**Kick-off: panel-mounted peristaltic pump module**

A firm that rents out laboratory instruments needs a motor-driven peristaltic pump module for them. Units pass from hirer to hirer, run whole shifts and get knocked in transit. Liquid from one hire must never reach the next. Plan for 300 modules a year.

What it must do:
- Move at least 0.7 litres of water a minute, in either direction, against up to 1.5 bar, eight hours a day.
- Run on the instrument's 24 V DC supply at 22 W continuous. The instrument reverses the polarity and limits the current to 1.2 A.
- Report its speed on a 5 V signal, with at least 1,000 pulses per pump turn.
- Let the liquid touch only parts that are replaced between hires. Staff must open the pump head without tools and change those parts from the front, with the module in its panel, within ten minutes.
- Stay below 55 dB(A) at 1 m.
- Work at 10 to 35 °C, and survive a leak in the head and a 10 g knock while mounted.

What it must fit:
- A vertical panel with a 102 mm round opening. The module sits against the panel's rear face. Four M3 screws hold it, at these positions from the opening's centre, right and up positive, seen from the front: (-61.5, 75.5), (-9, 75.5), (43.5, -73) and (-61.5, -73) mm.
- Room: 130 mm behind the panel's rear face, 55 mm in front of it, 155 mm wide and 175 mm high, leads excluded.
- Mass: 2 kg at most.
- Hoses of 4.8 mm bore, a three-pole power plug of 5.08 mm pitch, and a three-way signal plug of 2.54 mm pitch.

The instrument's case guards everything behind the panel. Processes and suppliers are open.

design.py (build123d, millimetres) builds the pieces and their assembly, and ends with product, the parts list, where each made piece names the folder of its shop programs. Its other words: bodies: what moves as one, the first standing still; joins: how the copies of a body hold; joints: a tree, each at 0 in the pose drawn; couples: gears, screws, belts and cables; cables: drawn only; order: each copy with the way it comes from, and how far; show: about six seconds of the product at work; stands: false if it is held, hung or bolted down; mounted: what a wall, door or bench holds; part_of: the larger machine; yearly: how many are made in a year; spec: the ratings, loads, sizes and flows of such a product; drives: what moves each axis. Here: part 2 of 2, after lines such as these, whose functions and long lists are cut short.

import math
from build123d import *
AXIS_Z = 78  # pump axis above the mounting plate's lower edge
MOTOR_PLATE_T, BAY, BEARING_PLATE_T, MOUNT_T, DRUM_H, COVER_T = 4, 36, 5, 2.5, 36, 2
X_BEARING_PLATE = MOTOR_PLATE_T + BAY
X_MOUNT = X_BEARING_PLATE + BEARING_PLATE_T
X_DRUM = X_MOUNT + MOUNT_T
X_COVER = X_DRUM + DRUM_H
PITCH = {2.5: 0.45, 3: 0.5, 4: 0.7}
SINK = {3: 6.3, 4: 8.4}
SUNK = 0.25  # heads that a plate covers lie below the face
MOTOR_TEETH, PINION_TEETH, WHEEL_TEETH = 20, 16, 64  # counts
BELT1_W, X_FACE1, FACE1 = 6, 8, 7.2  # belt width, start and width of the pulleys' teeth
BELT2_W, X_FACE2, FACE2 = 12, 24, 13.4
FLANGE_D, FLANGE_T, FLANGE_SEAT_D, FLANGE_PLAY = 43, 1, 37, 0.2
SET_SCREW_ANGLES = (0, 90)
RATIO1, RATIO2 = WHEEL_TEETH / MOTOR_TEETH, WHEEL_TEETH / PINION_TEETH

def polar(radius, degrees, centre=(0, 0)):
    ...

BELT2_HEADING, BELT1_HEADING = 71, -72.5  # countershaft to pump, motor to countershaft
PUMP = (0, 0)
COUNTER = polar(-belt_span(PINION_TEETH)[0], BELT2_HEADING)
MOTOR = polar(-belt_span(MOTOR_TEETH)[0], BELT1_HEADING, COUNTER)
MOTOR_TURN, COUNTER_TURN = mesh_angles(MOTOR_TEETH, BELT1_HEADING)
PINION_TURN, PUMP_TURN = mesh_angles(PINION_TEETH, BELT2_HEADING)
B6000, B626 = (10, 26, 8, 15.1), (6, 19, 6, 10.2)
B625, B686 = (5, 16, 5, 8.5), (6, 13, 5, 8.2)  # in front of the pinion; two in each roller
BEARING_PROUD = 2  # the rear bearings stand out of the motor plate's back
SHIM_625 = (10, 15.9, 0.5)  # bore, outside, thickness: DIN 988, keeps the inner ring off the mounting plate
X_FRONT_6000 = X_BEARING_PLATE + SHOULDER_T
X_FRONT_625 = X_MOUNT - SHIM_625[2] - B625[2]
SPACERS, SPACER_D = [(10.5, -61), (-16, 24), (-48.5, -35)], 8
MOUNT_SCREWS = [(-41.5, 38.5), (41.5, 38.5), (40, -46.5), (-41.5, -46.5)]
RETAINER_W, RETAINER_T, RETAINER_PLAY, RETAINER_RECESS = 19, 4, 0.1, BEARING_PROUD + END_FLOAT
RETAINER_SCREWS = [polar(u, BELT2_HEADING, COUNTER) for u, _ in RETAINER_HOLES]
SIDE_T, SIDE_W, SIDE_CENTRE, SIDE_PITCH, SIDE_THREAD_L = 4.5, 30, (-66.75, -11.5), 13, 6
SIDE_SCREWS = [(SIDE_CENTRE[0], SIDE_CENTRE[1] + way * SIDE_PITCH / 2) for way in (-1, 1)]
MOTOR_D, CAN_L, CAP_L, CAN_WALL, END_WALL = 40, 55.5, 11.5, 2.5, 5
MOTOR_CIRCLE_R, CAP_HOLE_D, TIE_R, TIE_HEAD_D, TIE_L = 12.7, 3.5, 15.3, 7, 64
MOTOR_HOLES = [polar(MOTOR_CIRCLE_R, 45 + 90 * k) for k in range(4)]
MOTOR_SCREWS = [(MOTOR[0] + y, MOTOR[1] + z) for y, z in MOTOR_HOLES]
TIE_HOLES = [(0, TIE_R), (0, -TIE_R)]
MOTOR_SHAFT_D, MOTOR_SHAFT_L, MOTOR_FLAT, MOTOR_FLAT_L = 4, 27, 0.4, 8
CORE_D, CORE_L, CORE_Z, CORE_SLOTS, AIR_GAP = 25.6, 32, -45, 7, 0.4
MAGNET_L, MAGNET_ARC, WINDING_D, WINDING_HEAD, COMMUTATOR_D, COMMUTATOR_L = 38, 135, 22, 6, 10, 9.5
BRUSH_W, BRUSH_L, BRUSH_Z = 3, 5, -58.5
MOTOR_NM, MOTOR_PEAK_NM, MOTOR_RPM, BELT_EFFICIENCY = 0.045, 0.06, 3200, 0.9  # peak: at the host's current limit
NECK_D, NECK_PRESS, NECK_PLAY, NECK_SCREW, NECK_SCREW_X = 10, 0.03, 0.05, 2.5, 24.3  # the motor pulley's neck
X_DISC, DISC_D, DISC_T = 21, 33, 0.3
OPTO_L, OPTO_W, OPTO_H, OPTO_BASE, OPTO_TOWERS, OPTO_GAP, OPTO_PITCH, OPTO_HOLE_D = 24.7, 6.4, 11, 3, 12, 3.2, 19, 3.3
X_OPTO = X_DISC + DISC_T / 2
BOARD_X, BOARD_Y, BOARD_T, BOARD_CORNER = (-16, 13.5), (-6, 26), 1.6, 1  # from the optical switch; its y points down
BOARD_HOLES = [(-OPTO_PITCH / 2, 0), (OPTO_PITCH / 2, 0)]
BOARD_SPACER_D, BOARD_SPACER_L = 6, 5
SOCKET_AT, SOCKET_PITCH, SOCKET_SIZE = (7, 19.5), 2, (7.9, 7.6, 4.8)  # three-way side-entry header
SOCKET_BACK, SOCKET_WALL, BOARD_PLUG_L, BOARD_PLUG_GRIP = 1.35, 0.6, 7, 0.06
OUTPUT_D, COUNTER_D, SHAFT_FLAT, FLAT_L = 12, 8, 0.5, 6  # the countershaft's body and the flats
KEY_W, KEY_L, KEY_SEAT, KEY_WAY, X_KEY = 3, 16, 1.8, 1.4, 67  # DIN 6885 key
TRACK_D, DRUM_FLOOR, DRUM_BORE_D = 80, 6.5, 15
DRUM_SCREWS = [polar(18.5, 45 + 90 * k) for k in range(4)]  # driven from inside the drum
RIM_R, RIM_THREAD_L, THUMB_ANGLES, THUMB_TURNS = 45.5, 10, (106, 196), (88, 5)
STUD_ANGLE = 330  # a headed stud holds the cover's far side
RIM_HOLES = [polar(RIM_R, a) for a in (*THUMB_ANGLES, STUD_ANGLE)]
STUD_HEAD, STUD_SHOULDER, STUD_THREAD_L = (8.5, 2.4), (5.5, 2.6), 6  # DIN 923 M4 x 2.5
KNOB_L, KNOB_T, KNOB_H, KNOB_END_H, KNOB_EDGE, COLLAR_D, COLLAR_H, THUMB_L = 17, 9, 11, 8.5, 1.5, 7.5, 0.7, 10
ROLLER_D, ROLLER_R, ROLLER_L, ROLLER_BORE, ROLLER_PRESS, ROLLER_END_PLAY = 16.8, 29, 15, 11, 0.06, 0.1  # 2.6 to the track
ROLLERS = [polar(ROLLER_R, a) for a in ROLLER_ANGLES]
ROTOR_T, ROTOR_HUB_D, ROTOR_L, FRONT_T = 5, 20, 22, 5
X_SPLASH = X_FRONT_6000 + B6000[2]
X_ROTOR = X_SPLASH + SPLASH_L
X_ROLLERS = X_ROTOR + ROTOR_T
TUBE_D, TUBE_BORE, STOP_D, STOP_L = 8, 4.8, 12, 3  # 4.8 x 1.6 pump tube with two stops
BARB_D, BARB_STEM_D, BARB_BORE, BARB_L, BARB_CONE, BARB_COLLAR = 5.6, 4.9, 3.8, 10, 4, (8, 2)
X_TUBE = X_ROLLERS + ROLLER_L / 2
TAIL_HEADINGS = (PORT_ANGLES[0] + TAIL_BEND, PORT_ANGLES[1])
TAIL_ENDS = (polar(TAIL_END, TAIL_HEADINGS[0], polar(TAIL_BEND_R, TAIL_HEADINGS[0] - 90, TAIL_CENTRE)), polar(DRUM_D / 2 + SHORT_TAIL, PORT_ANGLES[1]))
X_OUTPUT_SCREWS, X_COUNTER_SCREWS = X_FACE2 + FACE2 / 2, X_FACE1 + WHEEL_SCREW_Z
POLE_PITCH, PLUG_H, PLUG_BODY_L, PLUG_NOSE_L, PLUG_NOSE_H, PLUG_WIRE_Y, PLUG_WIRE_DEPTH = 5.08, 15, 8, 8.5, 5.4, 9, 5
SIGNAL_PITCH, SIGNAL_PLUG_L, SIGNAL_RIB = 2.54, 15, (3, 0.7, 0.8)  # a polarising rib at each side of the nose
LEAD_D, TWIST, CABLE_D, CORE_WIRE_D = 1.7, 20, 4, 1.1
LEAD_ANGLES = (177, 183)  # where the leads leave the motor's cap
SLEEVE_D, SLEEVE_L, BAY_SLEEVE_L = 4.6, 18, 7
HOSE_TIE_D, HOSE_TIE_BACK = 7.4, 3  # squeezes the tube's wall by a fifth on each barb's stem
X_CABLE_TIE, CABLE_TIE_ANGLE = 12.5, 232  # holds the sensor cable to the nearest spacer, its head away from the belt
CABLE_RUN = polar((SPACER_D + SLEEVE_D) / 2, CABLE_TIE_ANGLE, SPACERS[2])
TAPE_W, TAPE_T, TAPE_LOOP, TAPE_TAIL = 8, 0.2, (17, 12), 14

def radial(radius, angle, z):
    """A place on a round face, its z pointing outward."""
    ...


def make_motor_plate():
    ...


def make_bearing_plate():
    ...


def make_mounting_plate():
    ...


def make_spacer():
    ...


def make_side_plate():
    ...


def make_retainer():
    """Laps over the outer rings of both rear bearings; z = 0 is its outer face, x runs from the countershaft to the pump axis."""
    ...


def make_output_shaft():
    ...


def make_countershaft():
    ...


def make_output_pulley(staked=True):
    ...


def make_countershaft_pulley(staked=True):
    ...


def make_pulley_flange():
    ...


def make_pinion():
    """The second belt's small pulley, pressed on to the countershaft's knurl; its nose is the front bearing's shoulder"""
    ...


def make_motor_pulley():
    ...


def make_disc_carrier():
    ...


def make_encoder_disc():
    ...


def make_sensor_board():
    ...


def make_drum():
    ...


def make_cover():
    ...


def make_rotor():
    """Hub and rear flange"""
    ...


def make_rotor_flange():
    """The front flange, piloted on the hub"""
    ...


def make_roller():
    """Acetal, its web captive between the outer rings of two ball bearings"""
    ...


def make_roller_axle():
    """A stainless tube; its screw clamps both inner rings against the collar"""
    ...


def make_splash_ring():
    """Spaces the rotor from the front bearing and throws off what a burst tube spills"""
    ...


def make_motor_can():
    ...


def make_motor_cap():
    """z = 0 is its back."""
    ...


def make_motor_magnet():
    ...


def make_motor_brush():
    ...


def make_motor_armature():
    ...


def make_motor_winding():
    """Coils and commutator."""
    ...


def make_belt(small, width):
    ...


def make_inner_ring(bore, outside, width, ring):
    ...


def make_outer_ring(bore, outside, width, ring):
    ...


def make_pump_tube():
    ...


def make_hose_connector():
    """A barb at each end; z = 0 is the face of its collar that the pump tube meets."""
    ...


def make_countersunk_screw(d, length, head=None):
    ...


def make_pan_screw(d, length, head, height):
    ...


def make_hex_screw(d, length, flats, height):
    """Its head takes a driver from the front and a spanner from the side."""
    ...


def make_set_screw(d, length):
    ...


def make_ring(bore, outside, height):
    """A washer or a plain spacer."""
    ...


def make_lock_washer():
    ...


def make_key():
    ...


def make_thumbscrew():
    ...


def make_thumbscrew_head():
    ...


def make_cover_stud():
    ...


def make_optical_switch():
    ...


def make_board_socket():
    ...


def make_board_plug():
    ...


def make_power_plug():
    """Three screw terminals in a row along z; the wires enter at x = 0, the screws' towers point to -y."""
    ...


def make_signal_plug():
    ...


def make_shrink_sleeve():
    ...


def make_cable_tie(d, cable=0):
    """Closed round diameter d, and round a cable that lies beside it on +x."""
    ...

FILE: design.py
def make_lead_tape():
    a, half = TAPE_LOOP[0] / 2, TAPE_W / 2
    with BuildPart() as tape:
        with BuildSketch(Plane.XZ):  # its ends, stuck together
            with BuildLine():
                ThreePointArc((a - 1, half), (a + TAPE_TAIL / 2, 0.5), (a + TAPE_TAIL, -11))
                Line((a + TAPE_TAIL, -11), (a + TAPE_TAIL - 2, -11.5))
                ThreePointArc((a + TAPE_TAIL - 2, -11.5), (a + TAPE_TAIL / 2 - 1, -5.5), (a - 1, -half))
                Line((a - 1, -half), (a - 1, half))
            make_face()
        extrude(amount=TAPE_T, both=True)
        for wall, mode in ((TAPE_T, Mode.ADD), (0, Mode.SUBTRACT)):
            with BuildSketch():
                Ellipse(a + wall, TAPE_LOOP[1] / 2 + wall)
            extrude(amount=half + TAPE_T - wall, both=True, mode=mode)
    return tape.part


# ================================================================ Places
def point(x, y, z):
    return [x, y, z + AXIS_Z]


def at(x, centre=PUMP, turn=0):
    """On a line along the shafts; the piece's z points to the cover."""
    return Location(Plane(point(x, *centre), x_dir=(0, 1, 0), z_dir=(1, 0, 0))) * Rot(0, 0, turn)


def from_behind(x, centre, turn=0):
    return at(x, centre, turn) * Rot(180, 0, 0)


def on_rotor(x, centre=PUMP):
    return at(x, PUMP, PUMP_TURN) * Pos(*centre, 0)


def on_board(height, centre=(0, 0)):
    """Height above the side plate's inner face."""
    origin = point(X_OPTO, SIDE_CENTRE[0] + SIDE_T / 2 + height, MOTOR[1])
    return Location(Plane(origin, x_dir=(1, 0, 0), z_dir=(0, 1, 0))) * Pos(*centre, 0)


def spot(place, *local):
    return list((place * Pos(*local)).position)


def heading(place, *local):
    return list((place * Pos(*local)).position - place.position)


BOARD_TOP = BOARD_SPACER_L + BOARD_T
X_CAP = -CAN_L - CAP_L
POWER_PLUG = Location(Plane(point(17.8, -15.3, 38.3), x_dir=(0.69, 0.72, 0.1), z_dir=(-0.125, 0.256, -0.98)))
SIGNAL_PLUG = Pos(125.5, 64, 0)
SLEEVE = Location(Plane((94, 55.5, SLEEVE_D / 2), z_dir=(17, 6.3, 0)))
TAPE = Location(Plane(point(-13.5, -53, 29.5), x_dir=(0.25, -0.92, 0.3), z_dir=(0.85, 0.357, 0.387)))
OUTPUT_SET_SCREWS = [at(X_OUTPUT_SCREWS, PUMP, PUMP_TURN) * radial(OUTPUT_D / 2 - SHAFT_FLAT + 8, a, 0) for a in SET_SCREW_ANGLES]
COUNTER_SET_SCREWS = [at(X_COUNTER_SCREWS, COUNTER, COUNTER_TURN) * radial(COUNTER_D / 2 - SHAFT_FLAT + 5, a, 0) for a in SET_SCREW_ANGLES]
MOTOR_SET_SCREW = at(NECK_SCREW_X, MOTOR, MOTOR_TURN) * radial(MOTOR_SHAFT_D / 2 - MOTOR_FLAT + 3, 0, 0)
CONNECTORS = [at(X_TUBE, end) * radial(0, angle, 0) for end, angle in zip(TAIL_ENDS, TAIL_HEADINGS)]
ROLLER_BEARINGS = [on_rotor(x, c) for c in ROLLERS for x in (X_ROLLERS, X_ROLLERS + ROLLER_L - B686[2])]
KEY = on_rotor(X_KEY) * radial(B6000[0] / 2 - KEY_SEAT, 0, 0)

# The twisted pair, from the motor's cap through the hank to its plug
HANK = [(-54, -61, 1), (-47, -60, 5), (-38, -58.5, 12), (-22, -55, 21), (-13, -51.5, 26), (-2, -46, 32), (4, -38, 33), (12, -33.5, 35), (15, -39.5, 37),
        (9, -47.5, 36), (-2, -53, 32), (-13, -55, 27), (-27, -59, 19), (-41, -61.5, 13), (-45, -56.5, 13), (-39.5, -52, 17), (-27, -51, 22),
        (-14.5, -49, 30), (-2, -44, 36.5), (7, -39.5, 39), (16, -37, 42), (20, -42.5, 43), (14.5, -50, 40), (4, -54.5, 36), (-9, -58, 32),
        (-21, -62, 24), (-34, -66.5, 17), (-40, -63, 16), (-36, -57.5, 19.5), (-24, -53.5, 27), (-12, -53, 33), (0, -46.5, 41), (8, -39.5, 47), (16.5, -30.5, 48)]


def twisted(side):
    """One lead of the pair: a point and a direction at each quarter turn."""
    line = Edge.make_spline([point(*p) for p in HANK])
    count, across, points = 4 * round(line.length / TWIST), Vector(0, 0, 1), []
    for k in range(count + 1):
        along = line.tangent_at(k / count)
        across = (across - along * across.dot(along)).normalized()
        out = across.rotate(Axis((0, 0, 0), along), 90 * k) * (side * LEAD_D / 2)
        points.append(["frame", list(line.position_at(k / count) + out), list((along + along.cross(out) * (2 * math.pi / TWIST)).normalized())])
    return points


def motor_lead(finish, side, angle, pole):
    cap = at(X_CAP, MOTOR) * radial(MOTOR_D / 2 - CAN_WALL, angle, CAP_L - 1.5)
    ends = [["frame", spot(POWER_PLUG, x, PLUG_WIRE_Y, pole * POLE_PITCH), heading(POWER_PLUG, 1, 0, 0)] for x in (0, PLUG_WIRE_DEPTH)]
    return {"d": LEAD_D, "finish": finish, "through": [["frame", spot(cap, 0, 0, 0), heading(cap, 0, 0, 1)], *twisted(side), *ends]}


def signal_core(finish, k):
    start = spot(SLEEVE, 0, 0, SLEEVE_L - 2)
    start = [start[0], start[1] + 0.9 * k, start[2] + (0.6 if k == 0 else -0.4)]
    return {"d": CORE_WIRE_D, "finish": finish, "through": [["frame", start, heading(SLEEVE, 0, 0, 1)], ["frame", spot(SIGNAL_PLUG, 3, k * SIGNAL_PITCH, SIGNAL_PITCH / 2), [1, 0, 0]]]}


if __name__ == "__main__":
    flange, spacer, roller, axle = make_pulley_flange(), make_spacer(), make_roller(), make_roller_axle()
    inner_6000, outer_6000 = make_inner_ring(*B6000), make_outer_ring(*B6000)
    frame_screw, drum_screw, axle_screw = make_countersunk_screw(3, 8), make_countersunk_screw(4, 14), make_countersunk_screw(3, 25)
    motor_screw, board_screw, tie_screw = make_hex_screw(3, 10, 5.5, 2), make_pan_screw(2.5, 16, 5, 2.1), make_countersunk_screw(3, TIE_L, TIE_HEAD_D)
    washer, lock_washer, board_spacer = make_ring(3.2, 7, 0.5), make_lock_washer(), make_ring(3.2, BOARD_SPACER_D, BOARD_SPACER_L)
    output_set_screw, counter_set_screw = make_set_screw(4, 8), make_set_screw(3, 5)
    magnet, brush, thumbscrew, knob = make_motor_magnet(), make_motor_brush(), make_thumbscrew(), make_thumbscrew_head()
    connector, hose_tie, inner_686, outer_686 = make_hose_connector(), make_cable_tie(HOSE_TIE_D), make_inner_ring(*B686), make_outer_ring(*B686)
    thumbs = [at(X_COVER + COVER_T, centre, turn) for centre, turn in zip(RIM_HOLES, THUMB_TURNS)]
    assembly = Compound(children=[
        at(X_BEARING_PLATE) * make_bearing_plate(),  # Bearing plate-1
        at(X_MOUNT) * make_mounting_plate(),  # Mounting plate-1
        at(0) * make_motor_plate(),  # Motor plate-1
        *[at(MOTOR_PLATE_T, c) * spacer for c in SPACERS],  # Spacer
        Location(Plane(point(MOTOR_PLATE_T, *SIDE_CENTRE), x_dir=(1, 0, 0), z_dir=(0, 1, 0))) * make_side_plate(),  # Side plate-1
        at(-RETAINER_T, COUNTER, BELT2_HEADING) * make_retainer(),  # Retainer-1
        *[at(X_MOUNT - SUNK, c) * frame_screw for c in SPACERS],  # Frame screw
        *[at(X_DRUM, c) * frame_screw for c in MOUNT_SCREWS],  # Frame screw
        *[from_behind(0, c, 20) * frame_screw for c in SIDE_SCREWS + SPACERS],  # Frame screw
        *[from_behind(-RETAINER_T, c, 10) * frame_screw for c in RETAINER_SCREWS],  # Frame screw
        *[at(x) * outer_6000 for x in (X_FRONT_6000, -BEARING_PROUD)],  # Output bearing outer ring
        *[at(x) * inner_6000 for x in (X_FRONT_6000, -BEARING_PROUD)],  # Output bearing inner ring
        at(-BEARING_PROUD, COUNTER) * make_outer_ring(*B626),  # Countershaft bearing outer ring-1
        at(-BEARING_PROUD, COUNTER) * make_inner_ring(*B626),  # Countershaft bearing inner ring-1
        at(X_FRONT_625, COUNTER) * make_outer_ring(*B625),  # Pinion bearing outer ring-1
        at(X_FRONT_625, COUNTER) * make_inner_ring(*B625),  # Pinion bearing inner ring-1
        at(X_MOUNT - SHIM_625[2], COUNTER) * make_ring(*SHIM_625),  # Countershaft shim-1

        at(0, MOTOR) * make_motor_can(),  # Motor can-1
        at(X_CAP, MOTOR) * make_motor_cap(),  # Motor cap-1
        *[from_behind(X_CAP, MOTOR) * Pos(*c, 0) * tie_screw for c in TIE_HOLES],  # Motor tie screw
        *[at(CORE_Z - (MAGNET_L - CORE_L) / 2, MOTOR, a - MAGNET_ARC / 2) * magnet for a in (0, 180)],  # Motor magnet
        *[at(BRUSH_Z, MOTOR, a) * brush for a in (20, 200)],  # Motor brush
        at(0, MOTOR, MOTOR_TURN) * make_motor_armature(),  # Motor armature-1
        at(0, MOTOR, MOTOR_TURN) * make_motor_winding(),  # Motor winding-1
        *[at(MOTOR_PLATE_T, c) * washer for c in MOTOR_SCREWS],  # Motor washer
        *[at(MOTOR_PLATE_T + 0.5, c) * lock_washer for c in MOTOR_SCREWS],  # Lock washer
        *[at(MOTOR_PLATE_T + 1.3, c) * motor_screw for c in MOTOR_SCREWS],  # Motor screw
        at(X_FACE1, MOTOR, MOTOR_TURN) * make_motor_pulley(),  # Motor pulley-1
        MOTOR_SET_SCREW * make_set_screw(NECK_SCREW, 3),  # Motor set screw-1
        at(X_FACE1 + FACE1, MOTOR) * make_disc_carrier(),  # Disc carrier-1
        at(X_DISC, MOTOR) * make_encoder_disc(),  # Encoder disc-1

        at(X_FACE1 + (FACE1 - BELT1_W) / 2, MOTOR, BELT1_HEADING) * make_belt(MOTOR_TEETH, BELT1_W),  # Motor belt-1
        at(0, COUNTER, COUNTER_TURN) * make_countershaft(),  # Countershaft-1
        at(X_FACE1, COUNTER, COUNTER_TURN) * make_countershaft_pulley(),  # Countershaft pulley-1
        *[at(x, COUNTER) * flange for x in (X_FACE1 - FLANGE_T, X_FACE1 + FACE1)],  # Pulley flange
        *[place * counter_set_screw for place in COUNTER_SET_SCREWS],  # Countershaft set screw
        at(X_FACE2, COUNTER, PINION_TURN) * make_pinion(),  # Pinion pulley-1
        at(X_FACE2 + (FACE2 - BELT2_W) / 2, COUNTER, BELT2_HEADING) * make_belt(PINION_TEETH, BELT2_W),  # Output belt-1
        on_rotor(0) * make_output_shaft(),  # Output shaft-1
        on_rotor(X_FACE2) * make_output_pulley(),  # Output pulley-1
        *[at(x) * flange for x in (X_FACE2 - FLANGE_T, X_FACE2 + FACE2)],  # Pulley flange
        *[place * output_set_screw for place in OUTPUT_SET_SCREWS],  # Output set screw

        at(X_DRUM) * make_drum(),  # Drum-1
        *[at(X_DRUM + DRUM_FLOOR, c) * drum_screw for c in DRUM_SCREWS],  # Drum screw
        on_rotor(X_SPLASH) * make_splash_ring(),  # Splash ring-1
        KEY * make_key(),  # Key-1
        on_rotor(X_ROTOR) * make_rotor(),  # Rotor-1
        *[on_rotor(X_ROLLERS, c) * axle for c in ROLLERS],  # Roller axle
        *[on_rotor(X_ROLLERS, c) * roller for c in ROLLERS],  # Roller
        *[place * outer_686 for place in ROLLER_BEARINGS],  # Roller bearing outer ring
        *[place * inner_686 for place in ROLLER_BEARINGS],  # Roller bearing inner ring
        on_rotor(X_ROLLERS + ROLLER_L) * make_rotor_flange(),  # Rotor flange-1
        *[on_rotor(X_ROLLERS + ROLLER_L + FRONT_T, c) * axle_screw for c in ROLLERS],  # Axle screw
        on_rotor(X_ROTOR + ROTOR_L) * make_ring(4.3, 16, 1.2),  # Rotor washer-1
        on_rotor(X_ROTOR + ROTOR_L + 1.2) * make_pan_screw(4, 10, 8, 3.1),  # Rotor screw-1
        at(X_TUBE) * make_pump_tube(),  # Pump tube-1
        *[place * connector for place in CONNECTORS],  # Hose connector
        *[place * Pos(0, 0, -HOSE_TIE_BACK) * Rot(0, 0, 90) * hose_tie for place in CONNECTORS],  # Hose tie
        at(X_COVER) * make_cover(),  # Cover-1
        at(X_COVER, RIM_HOLES[2]) * make_cover_stud(),  # Cover stud-1
        *[place * thumbscrew for place in thumbs],  # Thumbscrew
        *[place * knob for place in thumbs],  # Thumbscrew head

        *[on_board(0, c) * board_spacer for c in BOARD_HOLES],  # Board spacer
        on_board(BOARD_SPACER_L) * make_sensor_board(),  # Sensor board-1
        on_board(BOARD_TOP) * make_optical_switch(),  # Optical switch-1
        *[on_board(BOARD_TOP + OPTO_BASE, c) * board_screw for c in BOARD_HOLES],  # Board screw
        on_board(BOARD_TOP, SOCKET_AT) * make_board_socket(),  # Board socket-1
        on_board(BOARD_TOP, SOCKET_AT) * make_board_plug(),  # Board plug-1
        at(X_CABLE_TIE, SPACERS[2], CABLE_TIE_ANGLE) * make_cable_tie(SPACER_D, SLEEVE_D),  # Cable tie-1
        at(X_CABLE_TIE - BAY_SLEEVE_L / 2, CABLE_RUN) * make_ring(CABLE_D, SLEEVE_D, BAY_SLEEVE_L),  # Bay sleeve-1
        SLEEVE * make_shrink_sleeve(),  # Shrink sleeve-1
        SIGNAL_PLUG * make_signal_plug(),  # Signal plug-1
        POWER_PLUG * make_power_plug(),  # Power plug-1
        TAPE * make_lead_tape(),  # Lead tape-1
    ])


# ================================================================ The product
def copies(name, *numbers):
    return [f"{name}-{n}" for n in numbers]


def thread(male, d, start, end):
    return {"male": male, "d": d, "pitch": PITCH[d], "from": list(start), "to": list(end)}


def countersunk(d, length, grams):
    return {"bought": f"countersunk cross-recess screw ISO7046 M{d} x {length}", "material": "stainless steel", "finish": "stainless steel", "grams": grams,
            "threads": [thread(True, d, (0, 0, (d - SINK[d]) / 2), (0, 0, -length))]}


def made(folder, material, finish, **more):
    return {"folder": folder, "material": material, "finish": finish, **more}


def bought(name, material, finish, grams, **more):
    return {"bought": name, "material": material, "finish": finish, "grams": grams, **more}


def put(names, way=None, travel=20, **more):
    names = [names] if isinstance(names, str) else names
    return {"put": names, **({"from": way, "travel": travel} if way else {}), **more}


def bearing(name, n):
    return [f"{name} bearing outer ring-{n}", f"{name} bearing inner ring-{n}"]


def hinge(name, on, moves, place):
    return {"name": name, "type": "hinge", "on": on, "moves": moves, "at": spot(place, 0, 0, 0), "axis": [1, 0, 0]}


ALU, STOCK, SHEET, STAINLESS = "aluminium 6061-T6", "aluminium 6063-T6", "aluminium 5052-H32", "stainless steel 303"
DC_MOTOR = "brushed DC motor 40 mm, 24 V 15 W, 3200 rpm, 0.045 N m"
THUMB = "wing thumb screw M4 x 10, stainless, black nylon head"
TIE = "cable tie 2.5 x 100, nylon, 80 N"
FRONT, BACK, SIDE = [1, 0, 0], [-1, 0, 0], [0, 1, 0]
MOTOR_PARTS = ["Motor can-1", "Motor cap-1", "Motor armature-1", "Motor winding-1", *copies("Motor tie screw", 1, 2), *copies("Motor magnet", 1, 2), *copies("Motor brush", 1, 2)]
RATIO = RATIO1 * RATIO2
CABLE_START = on_board(BOARD_TOP + SOCKET_SIZE[2] / 2, SOCKET_AT)

product = {
    "name": "Belt-driven peristaltic pump module",
    "yearly": 300,
    "pieces": {
        "Bearing plate": made("bearing_plate", ALU, "aluminium"),
        "Mounting plate": made("mounting_plate", SHEET, "aluminium"),
        "Motor plate": made("motor_plate", ALU, "aluminium"),
        "Spacer": made("spacer", ALU, "aluminium"),
        "Side plate": made("side_plate", ALU, "aluminium"),
        "Retainer": made("retainer", ALU, "aluminium"),
        "Motor pulley": made("motor_pulley", STOCK, "aluminium"),
        "Disc carrier": made("disc_carrier", ALU, "aluminium"),
        "Encoder disc": made("encoder_disc", "stainless steel 304", "blackened steel"),
        "Countershaft": made("countershaft", STAINLESS, "stainless steel"),
        "Countershaft pulley": made("countershaft_pulley", STOCK, "aluminium", set=True),
        "Pinion pulley": made("pinion_pulley", STOCK, "aluminium"),
        "Output shaft": made("output_shaft", STAINLESS, "stainless steel"),
        "Output pulley": made("output_pulley", STOCK, "aluminium", set=True),
        "Pulley flange": made("pulley_flange", SHEET, "aluminium"),
        "Drum": made("drum", ALU, "#8a979e anodised aluminium"),
        "Splash ring": made("splash_ring", STAINLESS, "stainless steel"),
        "Rotor": made("rotor", ALU, "aluminium"),
        "Rotor flange": made("rotor_flange", ALU, "aluminium"),
        "Roller axle": made("roller_axle", STAINLESS, "stainless steel"),
        "Roller": made("roller", "acetal (POM)", "white plastic"),
        "Cover": made("cover", "PC", "clear"),
        "Sensor board": made("sensor_board", "FR4", "green plastic"),

        "Motor can": bought(DC_MOTOR, "steel", "#c2b897 zinc steel", 166, threads=[thread(False, 3, (*c, 0), (*c, -END_WALL)) for c in MOTOR_HOLES + TIE_HOLES]),
        "Motor cap": bought(DC_MOTOR, "zinc", "#a9ad92 zinc steel", 49),
        "Motor tie screw": bought(DC_MOTOR, "steel", "zinc steel", 3.5, threads=[thread(True, 3, (0, 0, 8 - TIE_L), (0, 0, -TIE_L))]),
        "Motor magnet": bought(DC_MOTOR, "ferrite", "dark grey", 29),
        "Motor brush": bought(DC_MOTOR, "copper graphite", "dark grey", 1),
        "Motor armature": bought(DC_MOTOR, "steel", "steel", 89),
        "Motor winding": bought(DC_MOTOR, "copper", "copper", 50),
        "Motor belt": bought("timing belt round-tooth 2 mm, 6 wide, endless, 200 long, 100 teeth", "rubber", "black rubber", 1.5, flexible=True),
        "Output belt": bought("timing belt round-tooth 2 mm, 12 wide, endless, 200 long, 100 teeth, glass cord, length matched within 0.1", "rubber", "black rubber", 3, flexible=True),
        "Output bearing outer ring": {"bought": "BEARING 6000"},
        "Output bearing inner ring": {"bought": "BEARING 6000"},
        "Countershaft bearing outer ring": {"bought": "BEARING 626"},
        "Countershaft bearing inner ring": {"bought": "BEARING 626"},
        "Pinion bearing outer ring": {"bought": "BEARING 625"},
        "Pinion bearing inner ring": {"bought": "BEARING 625"},
        "Roller bearing outer ring": {"bought": "BEARING 686"},
        "Roller bearing inner ring": {"bought": "BEARING 686"},
        "Countershaft shim": bought("shim ring 10 x 16 x 0.5, steel, DIN 988", "steel", "bright steel", 0.47),
        "Hose tie": bought(TIE, "pa66", "black plastic", 0.15, flexible=True),
        "Cable tie": bought(TIE, "pa66", "black plastic", 0.2, flexible=True),
        "Pump tube": bought("thermoplastic elastomer pump tube 4.8 x 1.6 wall, 64 Shore A, 2 bar, with two stops", "TPE", "#e6d9b5 rubber", 8, tube=TUBE_D),
        "Hose connector": bought("straight barbed hose connector for 4.8 bore, stainless 316", "stainless steel 316", "stainless steel", 2),
        "Frame screw": countersunk(3, 8, 0.5),
        "Drum screw": countersunk(4, 14, 1.5),
        "Axle screw": countersunk(3, 25, 1.3),
        "Motor screw": bought("cross-recess hexagon head screw M3 x 10, PH1, 5.5 across flats", "zinc steel", "zinc steel", 0.9, threads=[thread(True, 3, (0, 0, 0), (0, 0, -10))]),
        "Motor washer": {"bought": "ISO7089 M3"},
        "Lock washer": bought("spring lock washer M3, DIN 127 B, 3.1 x 6.2 x 0.8", "zinc steel", "zinc steel", 0.11),
        "Motor set screw": {"bought": "ISO4026 M2.5x3"},
        "Countershaft set screw": {"bought": "ISO4026 M3x5"},
        "Output set screw": {"bought": "ISO4026 M4x8"},
        "Key": bought("parallel key DIN6885 A 3 x 3 x 16, steel C45", "steel C45", "bright steel", 1.1),
        "Rotor washer": bought("large or penny washer M4, 16 x 1.2, stainless", "stainless steel", "stainless steel", 1.8),
        "Rotor screw": {"bought": "ISO7045 M4x10", "finish": "stainless steel"},
        "Cover stud": bought("slotted shoulder screw DIN923 M4 x 2.5, nylon patch", "stainless steel", "stainless steel", 1.9, threads=[thread(True, 4, (0, 0, 0), (0, 0, -STUD_THREAD_L))]),
        "Thumbscrew": bought(THUMB, "stainless steel", "stainless steel", 1.8, threads=[thread(True, 4, (0, 0, 0), (0, 0, -THUMB_L))]),
        "Thumbscrew head": bought(THUMB, "PA6", "#1c1f26 plastic", 1.7),
        "Board spacer": bought("round spacer M3 x 5, bore 3.2, outside 6, nylon", "pa6", "black plastic", 0.12),
        "Board screw": {"bought": "ISO7045 M2.5x16"},
        "Optical switch": bought("slotted optical switch TCST2202, 3.1 mm gap, 0.5 mm aperture, LED 20 mA", "PC", "black plastic", 1),
        "Board socket": bought("header JST PH S3B-PH-K, 3 ways, 2 A", "PA6", "black plastic", 0.2),
        "Board plug": bought("plug JST PHR-3, 3 ways, 2 A", "PA6", "black plastic", 0.2),
        "Shrink sleeve": bought("heat-shrink sleeve 6 mm, 18 long", "polyolefin", "black rubber", 0.1),
        "Bay sleeve": bought("heat-shrink sleeve 6 mm, 7 long", "polyolefin", "black rubber", 0.04),
        "Signal plug": bought("latching plug 2.54 mm, 3 ways, 3 A", "PBT", "black plastic", 0.5),
        "Power plug": bought("screw terminal plug 5.08 mm, 3 poles, 12 A", "PBT", "#b9c0c4 plastic", 5),
        "Lead tape": bought("paper tape tag, 8 wide", "paper", "#dcd8cc paper", 0.1),
    },
    "bodies": {
        "frame": ["Bearing plate-1"],
        "pump": ["Output shaft-1", "Output pulley-1", *copies("Pulley flange", 3, 4), *copies("Output set screw", 1, 2), *copies("Output bearing inner ring", 1, 2), "Splash ring-1", "Key-1",
                 "Rotor-1", "Rotor flange-1", *copies("Roller axle", 1, 2, 3), *copies("Roller bearing inner ring", *range(1, 7)), *copies("Axle screw", 1, 2, 3), "Rotor washer-1", "Rotor screw-1"],
        "countershaft": ["Countershaft-1", "Countershaft pulley-1", "Pinion pulley-1", *copies("Pulley flange", 1, 2), *copies("Countershaft set screw", 1, 2), "Countershaft bearing inner ring-1", "Pinion bearing inner ring-1"],
        "motor": ["Motor armature-1", "Motor winding-1", "Motor pulley-1", "Motor set screw-1", "Disc carrier-1", "Encoder disc-1"],
        **{f"roller {n}": [f"Roller-{n}", *copies("Roller bearing outer ring", 2 * n - 1, 2 * n)] for n in (1, 2, 3)},
    },
    # Set screws, axle screws and the rotor's screw go in with medium thread locker.
    # The cover's stud goes in dry, and its nylon patch holds it.
    "joins": [
        *[[f"Output bearing inner ring-{n}", "Output shaft-1", "press"] for n in (1, 2)],
        *[[name, "Countershaft-1", "press"] for name in ("Countershaft bearing inner ring-1", "Pinion bearing inner ring-1")],
        *[[name, "Countershaft pulley-1", "stake"] for name in copies("Pulley flange", 1, 2)],
        *[[name, "Output pulley-1", "stake"] for name in copies("Pulley flange", 3, 4)],
        *[[name, f"Roller-{n}", "press"] for n in (1, 2, 3) for name in copies("Roller bearing outer ring", 2 * n - 1, 2 * n)],
        ["Pinion pulley-1", "Countershaft-1", "press"],  # on the knurl
        ["Disc carrier-1", "Motor pulley-1", "press"],
        ["Encoder disc-1", "Disc carrier-1", "glue"],
        ["Optical switch-1", "Sensor board-1", "solder"],
        ["Board socket-1", "Sensor board-1", "solder"],
        ["Board plug-1", "Board socket-1", "press"],  # a keyed friction lock that a hand pulls apart
        *[[name, "Pump tube-1", "press"] for name in copies("Hose connector", 1, 2)],  # barbs in the soft tube
        *[[name, "Pump tube-1", "clamp"] for name in copies("Hose tie", 1, 2)],
        ["Cable tie-1", "Spacer-3", "tie"],
    ],
    "joints": [
        hinge("pump", "frame", "pump", at(X_FRONT_6000)),
        hinge("countershaft", "frame", "countershaft", at(X_FACE2, COUNTER)),
        hinge("motor", "frame", "motor", at(0, MOTOR)),
        *[hinge(f"roller {n}", "pump", f"roller {n}", on_rotor(X_TUBE, c)) for n, c in enumerate(ROLLERS, 1)],
    ],
    "couples": [
        {"follows": "countershaft", "drive": "pump", "ratio": RATIO2, "between": ["Pinion pulley-1", "Output pulley-1"], "belt": "Output belt-1"},
        {"follows": "motor", "drive": "countershaft", "ratio": RATIO1, "between": ["Motor pulley-1", "Countershaft pulley-1"], "belt": "Motor belt-1"},
        *[{"follows": f"roller {n}", "drive": "pump", "between": [f"Roller-{n}", "Pump tube-1"], "friction": True} for n in (1, 2, 3)],
    ],

    # 250 rpm at 3.4 ml a turn displace 0.85 l/min either way, a little less against pressure; like any tube pump it has no relief of its own.
    # The tube (100 N a roller) and 1.5 bar take about 0.26 N m of the rated 0.52, and 0.49 as a roller climbs its ramp.
    "drives": [{"joint": "pump", "by": ["Motor can-1", "Motor armature-1"], "rated": round(MOTOR_NM * RATIO * BELT_EFFICIENCY, 2),
                "peak": round(MOTOR_PEAK_NM * RATIO * BELT_EFFICIENCY, 2), "speed": MOTOR_RPM * 6 / RATIO, "brake": False}],
    # Supply rails, both from the host instrument:
    #   24 V, 0.9 A rated, limited to 1.2 A: the host's fuse, stop switch and reversing bridge -> power plug -> red and black leads (0.5 mm2) -> motor brushes.
    #   5 V, 30 mA: signal plug -> grey cable -> board plug -> sensor board; its three cores are 5 V, pulse and 0 V.
    # Sensor: the optical switch, a transistor stage and a Schmitt buffer give the host's speed loop 100 pulses a motor turn, 1280 a pump turn (5.3 kHz at full speed).
    "cables": [
        motor_lead("#b3203a rubber", 1, LEAD_ANGLES[0], -1),
        motor_lead("black rubber", -1, LEAD_ANGLES[1], 0),
        {"d": CABLE_D, "finish": "#77838c rubber", "through": [
            ["frame", spot(CABLE_START, 0, SOCKET_BACK + BOARD_PLUG_L, 0), [0, 0, -1]],
            ["frame", point(X_CABLE_TIE + BAY_SLEEVE_L / 2, *CABLE_RUN), BACK],
            ["frame", point(X_CABLE_TIE - BAY_SLEEVE_L / 2, *CABLE_RUN), BACK],
            ["frame", point(2, -53.8, -43), [-1, 0, -0.6]],
            ["frame", point(-15, -44, -61), [-0.1, 0.7, -0.7]],
            ["frame", point(-9, -12, -75), [0.35, 0.93, -0.05]],
            ["frame", point(9, 16, -76), [0.75, 0.65, 0]],
            ["frame", point(32, 38, -76), [0.3, 0.95, 0]],
            ["frame", point(50, 60, -76), [1, 0.1, 0]],
            ["frame", point(77, 54, -76), [1, -0.15, 0]],
            ["frame", spot(SLEEVE, 0, 0, 0), heading(SLEEVE, 0, 0, 1)],
            ["frame", spot(SLEEVE, 0, 0, 10), heading(SLEEVE, 0, 0, 1)]]},
        signal_core("#b3203a rubber", -1), signal_core("white rubber", 0), signal_core("black rubber", 1),
    ],
    "order": [
        put("Motor plate-1"),
        put("Retainer-1", BACK),
        put(copies("Spacer", 1, 2, 3), FRONT),
        put(copies("Frame screw", 10, 11, 12, 13, 14), BACK),
        put(MOTOR_PARTS, BACK, 35),
        put(copies("Motor washer", 1, 2, 3, 4), FRONT),
        put(copies("Lock washer", 1, 2, 3, 4), FRONT),
        put(copies("Motor screw", 1, 2, 3, 4), FRONT),
        {"group": "countershaft", "steps": [
            put("Countershaft pulley-1"), put("Pulley flange-1", BACK), put("Pulley flange-2", FRONT), put("Countershaft-1", FRONT, 30), put("Pinion pulley-1", FRONT, 25),
            put(bearing("Countershaft", 1), BACK), *[put(f"Countershaft set screw-{n}", heading(place, 0, 0, 1)) for n, place in enumerate(COUNTER_SET_SCREWS, 1)]]},
        {"group": "pick-up", "steps": [put("Motor pulley-1"), put("Disc carrier-1", FRONT)]},
        {"group": "first stage", "steps": [put("@countershaft"), put("Motor belt-1", in_place="wound"), put("@pick-up", FRONT)]},  # the belt is looped on while both pulleys are free
        put("@first stage", FRONT, 45),
        # The motor is drawn back to 10 N a run and locked now: with no disc and no bearing plate yet, a straight driver reaches its four screws past the belt.
        # In service a spanner reaches them from the sides, once the side plate is off.
        put("Motor set screw-1", heading(MOTOR_SET_SCREW, 0, 0, 1)),
        put("Encoder disc-1", FRONT),
        {"group": "output", "steps": [
            put("Output pulley-1"), put("Pulley flange-3", BACK), put("Pulley flange-4", FRONT), put("Output shaft-1", FRONT, 50), put(bearing("Output", 2), BACK),
            *[put(f"Output set screw-{n}", heading(place, 0, 0, 1)) for n, place in enumerate(OUTPUT_SET_SCREWS, 1)],
            put("Output belt-1", in_place="wound")]},
        put("@output", FRONT, 50),  # its belt slides on over the pinion's free end, while both shafts can still lean together
        put("Bearing plate-1", FRONT, 45),
        put(copies("Frame screw", 1, 2, 3), FRONT),
        # Each front bearing is pressed by its inner ring, with the shaft's rear end on an anvil in the retainer's hollow; their lead-ins draw the output belt taut.
        put(bearing("Output", 1), FRONT, 45),
        put(bearing("Pinion", 1), FRONT),
        put("Countershaft shim-1", FRONT),
        put("Mounting plate-1", FRONT, 40),
        put(copies("Frame screw", 4, 5, 6, 7), FRONT),
        {"group": "board", "steps": [put("Sensor board-1"), put(["Optical switch-1", "Board socket-1"], SIDE), put("Board plug-1", [0, 0, -1])]},
        {"group": "sensor", "steps": [put("Side plate-1"), put(copies("Board spacer", 1, 2), SIDE), put("@board", SIDE), put(copies("Board screw", 1, 2), SIDE, 25)]},
        put("@sensor", [0, -1, 0], 35),
        put(copies("Frame screw", 8, 9), BACK),
        put("Drum-1", FRONT, 40),
        put(copies("Drum screw", 1, 2, 3, 4), FRONT, 45),
        put("Splash ring-1", FRONT, 40),
        put("Key-1", path=[heading(KEY, 0, 0, 6), [30, 0, 0]]),
        *[{"group": f"roller set {n}", "steps": [
            put(f"Roller-{n}"), put(bearing("Roller", 2 * n - 1), BACK), put(f"Roller axle-{n}", FRONT), put(bearing("Roller", 2 * n), FRONT)]} for n in (1, 2, 3)],
        {"group": "rotor", "steps": [
            put("Rotor-1"), *[put(f"@roller set {n}", FRONT) for n in (1, 2, 3)], put("Rotor flange-1", FRONT), put(copies("Axle screw", 1, 2, 3), FRONT, 30)]},
        put("@rotor", FRONT, 35),
        put("Rotor washer-1", FRONT),
        put("Rotor screw-1", FRONT),
        put("Pump tube-1", in_place="threaded"),  # pinched through the slits and fed in as the rotor is turned
        *[put(f"Hose connector-{n}", heading(place, 0, 0, 1), BARB_L + 2) for n, place in enumerate(CONNECTORS, 1)],
        put(copies("Hose tie", 1, 2), in_place="tied"),
        put("Cover stud-1", FRONT),
        put("Cover-1", path=[[0, *polar(-10, STUD_ANGLE)], [20, 0, 0]]),
        *[put([f"Thumbscrew-{n}", f"Thumbscrew head-{n}"], FRONT) for n in (1, 2)],
        put(["Shrink sleeve-1", "Signal plug-1", "Power plug-1"], [0, 0, 1]),
        put("Bay sleeve-1", [0, -1, -1]),  # comes shrunk on its cable
        put("Cable tie-1", in_place="tied"),
        put("Lead tape-1", in_place="wound"),
    ],
    "show": [{"move": {"pump": 360}, "seconds": 4, "steady": True}, {"move": {"pump": 180}, "seconds": 2, "steady": True}],
    "stands": False,
    "mounted": ["Mounting plate-1"],
    "part_of": "laboratory pump",  # whose case guards the belts and the disc
    "spec": {
        "size": [None, None, 158.5],
        "grams": 1550,
        "volts": 24, "watts": 22,
        "flows": [{"of": "water", "bar": 1.5, "bore": BARB_BORE - 0.3, **{end: spot(place, 0, 0, BARB_L) for end, place in zip(("in", "out"), CONNECTORS)}}],
        "loads": [{"joint": "pump", "newton_metres": round(MOTOR_PEAK_NM * RATIO * BELT_EFFICIENCY, 2)}],
    },
}
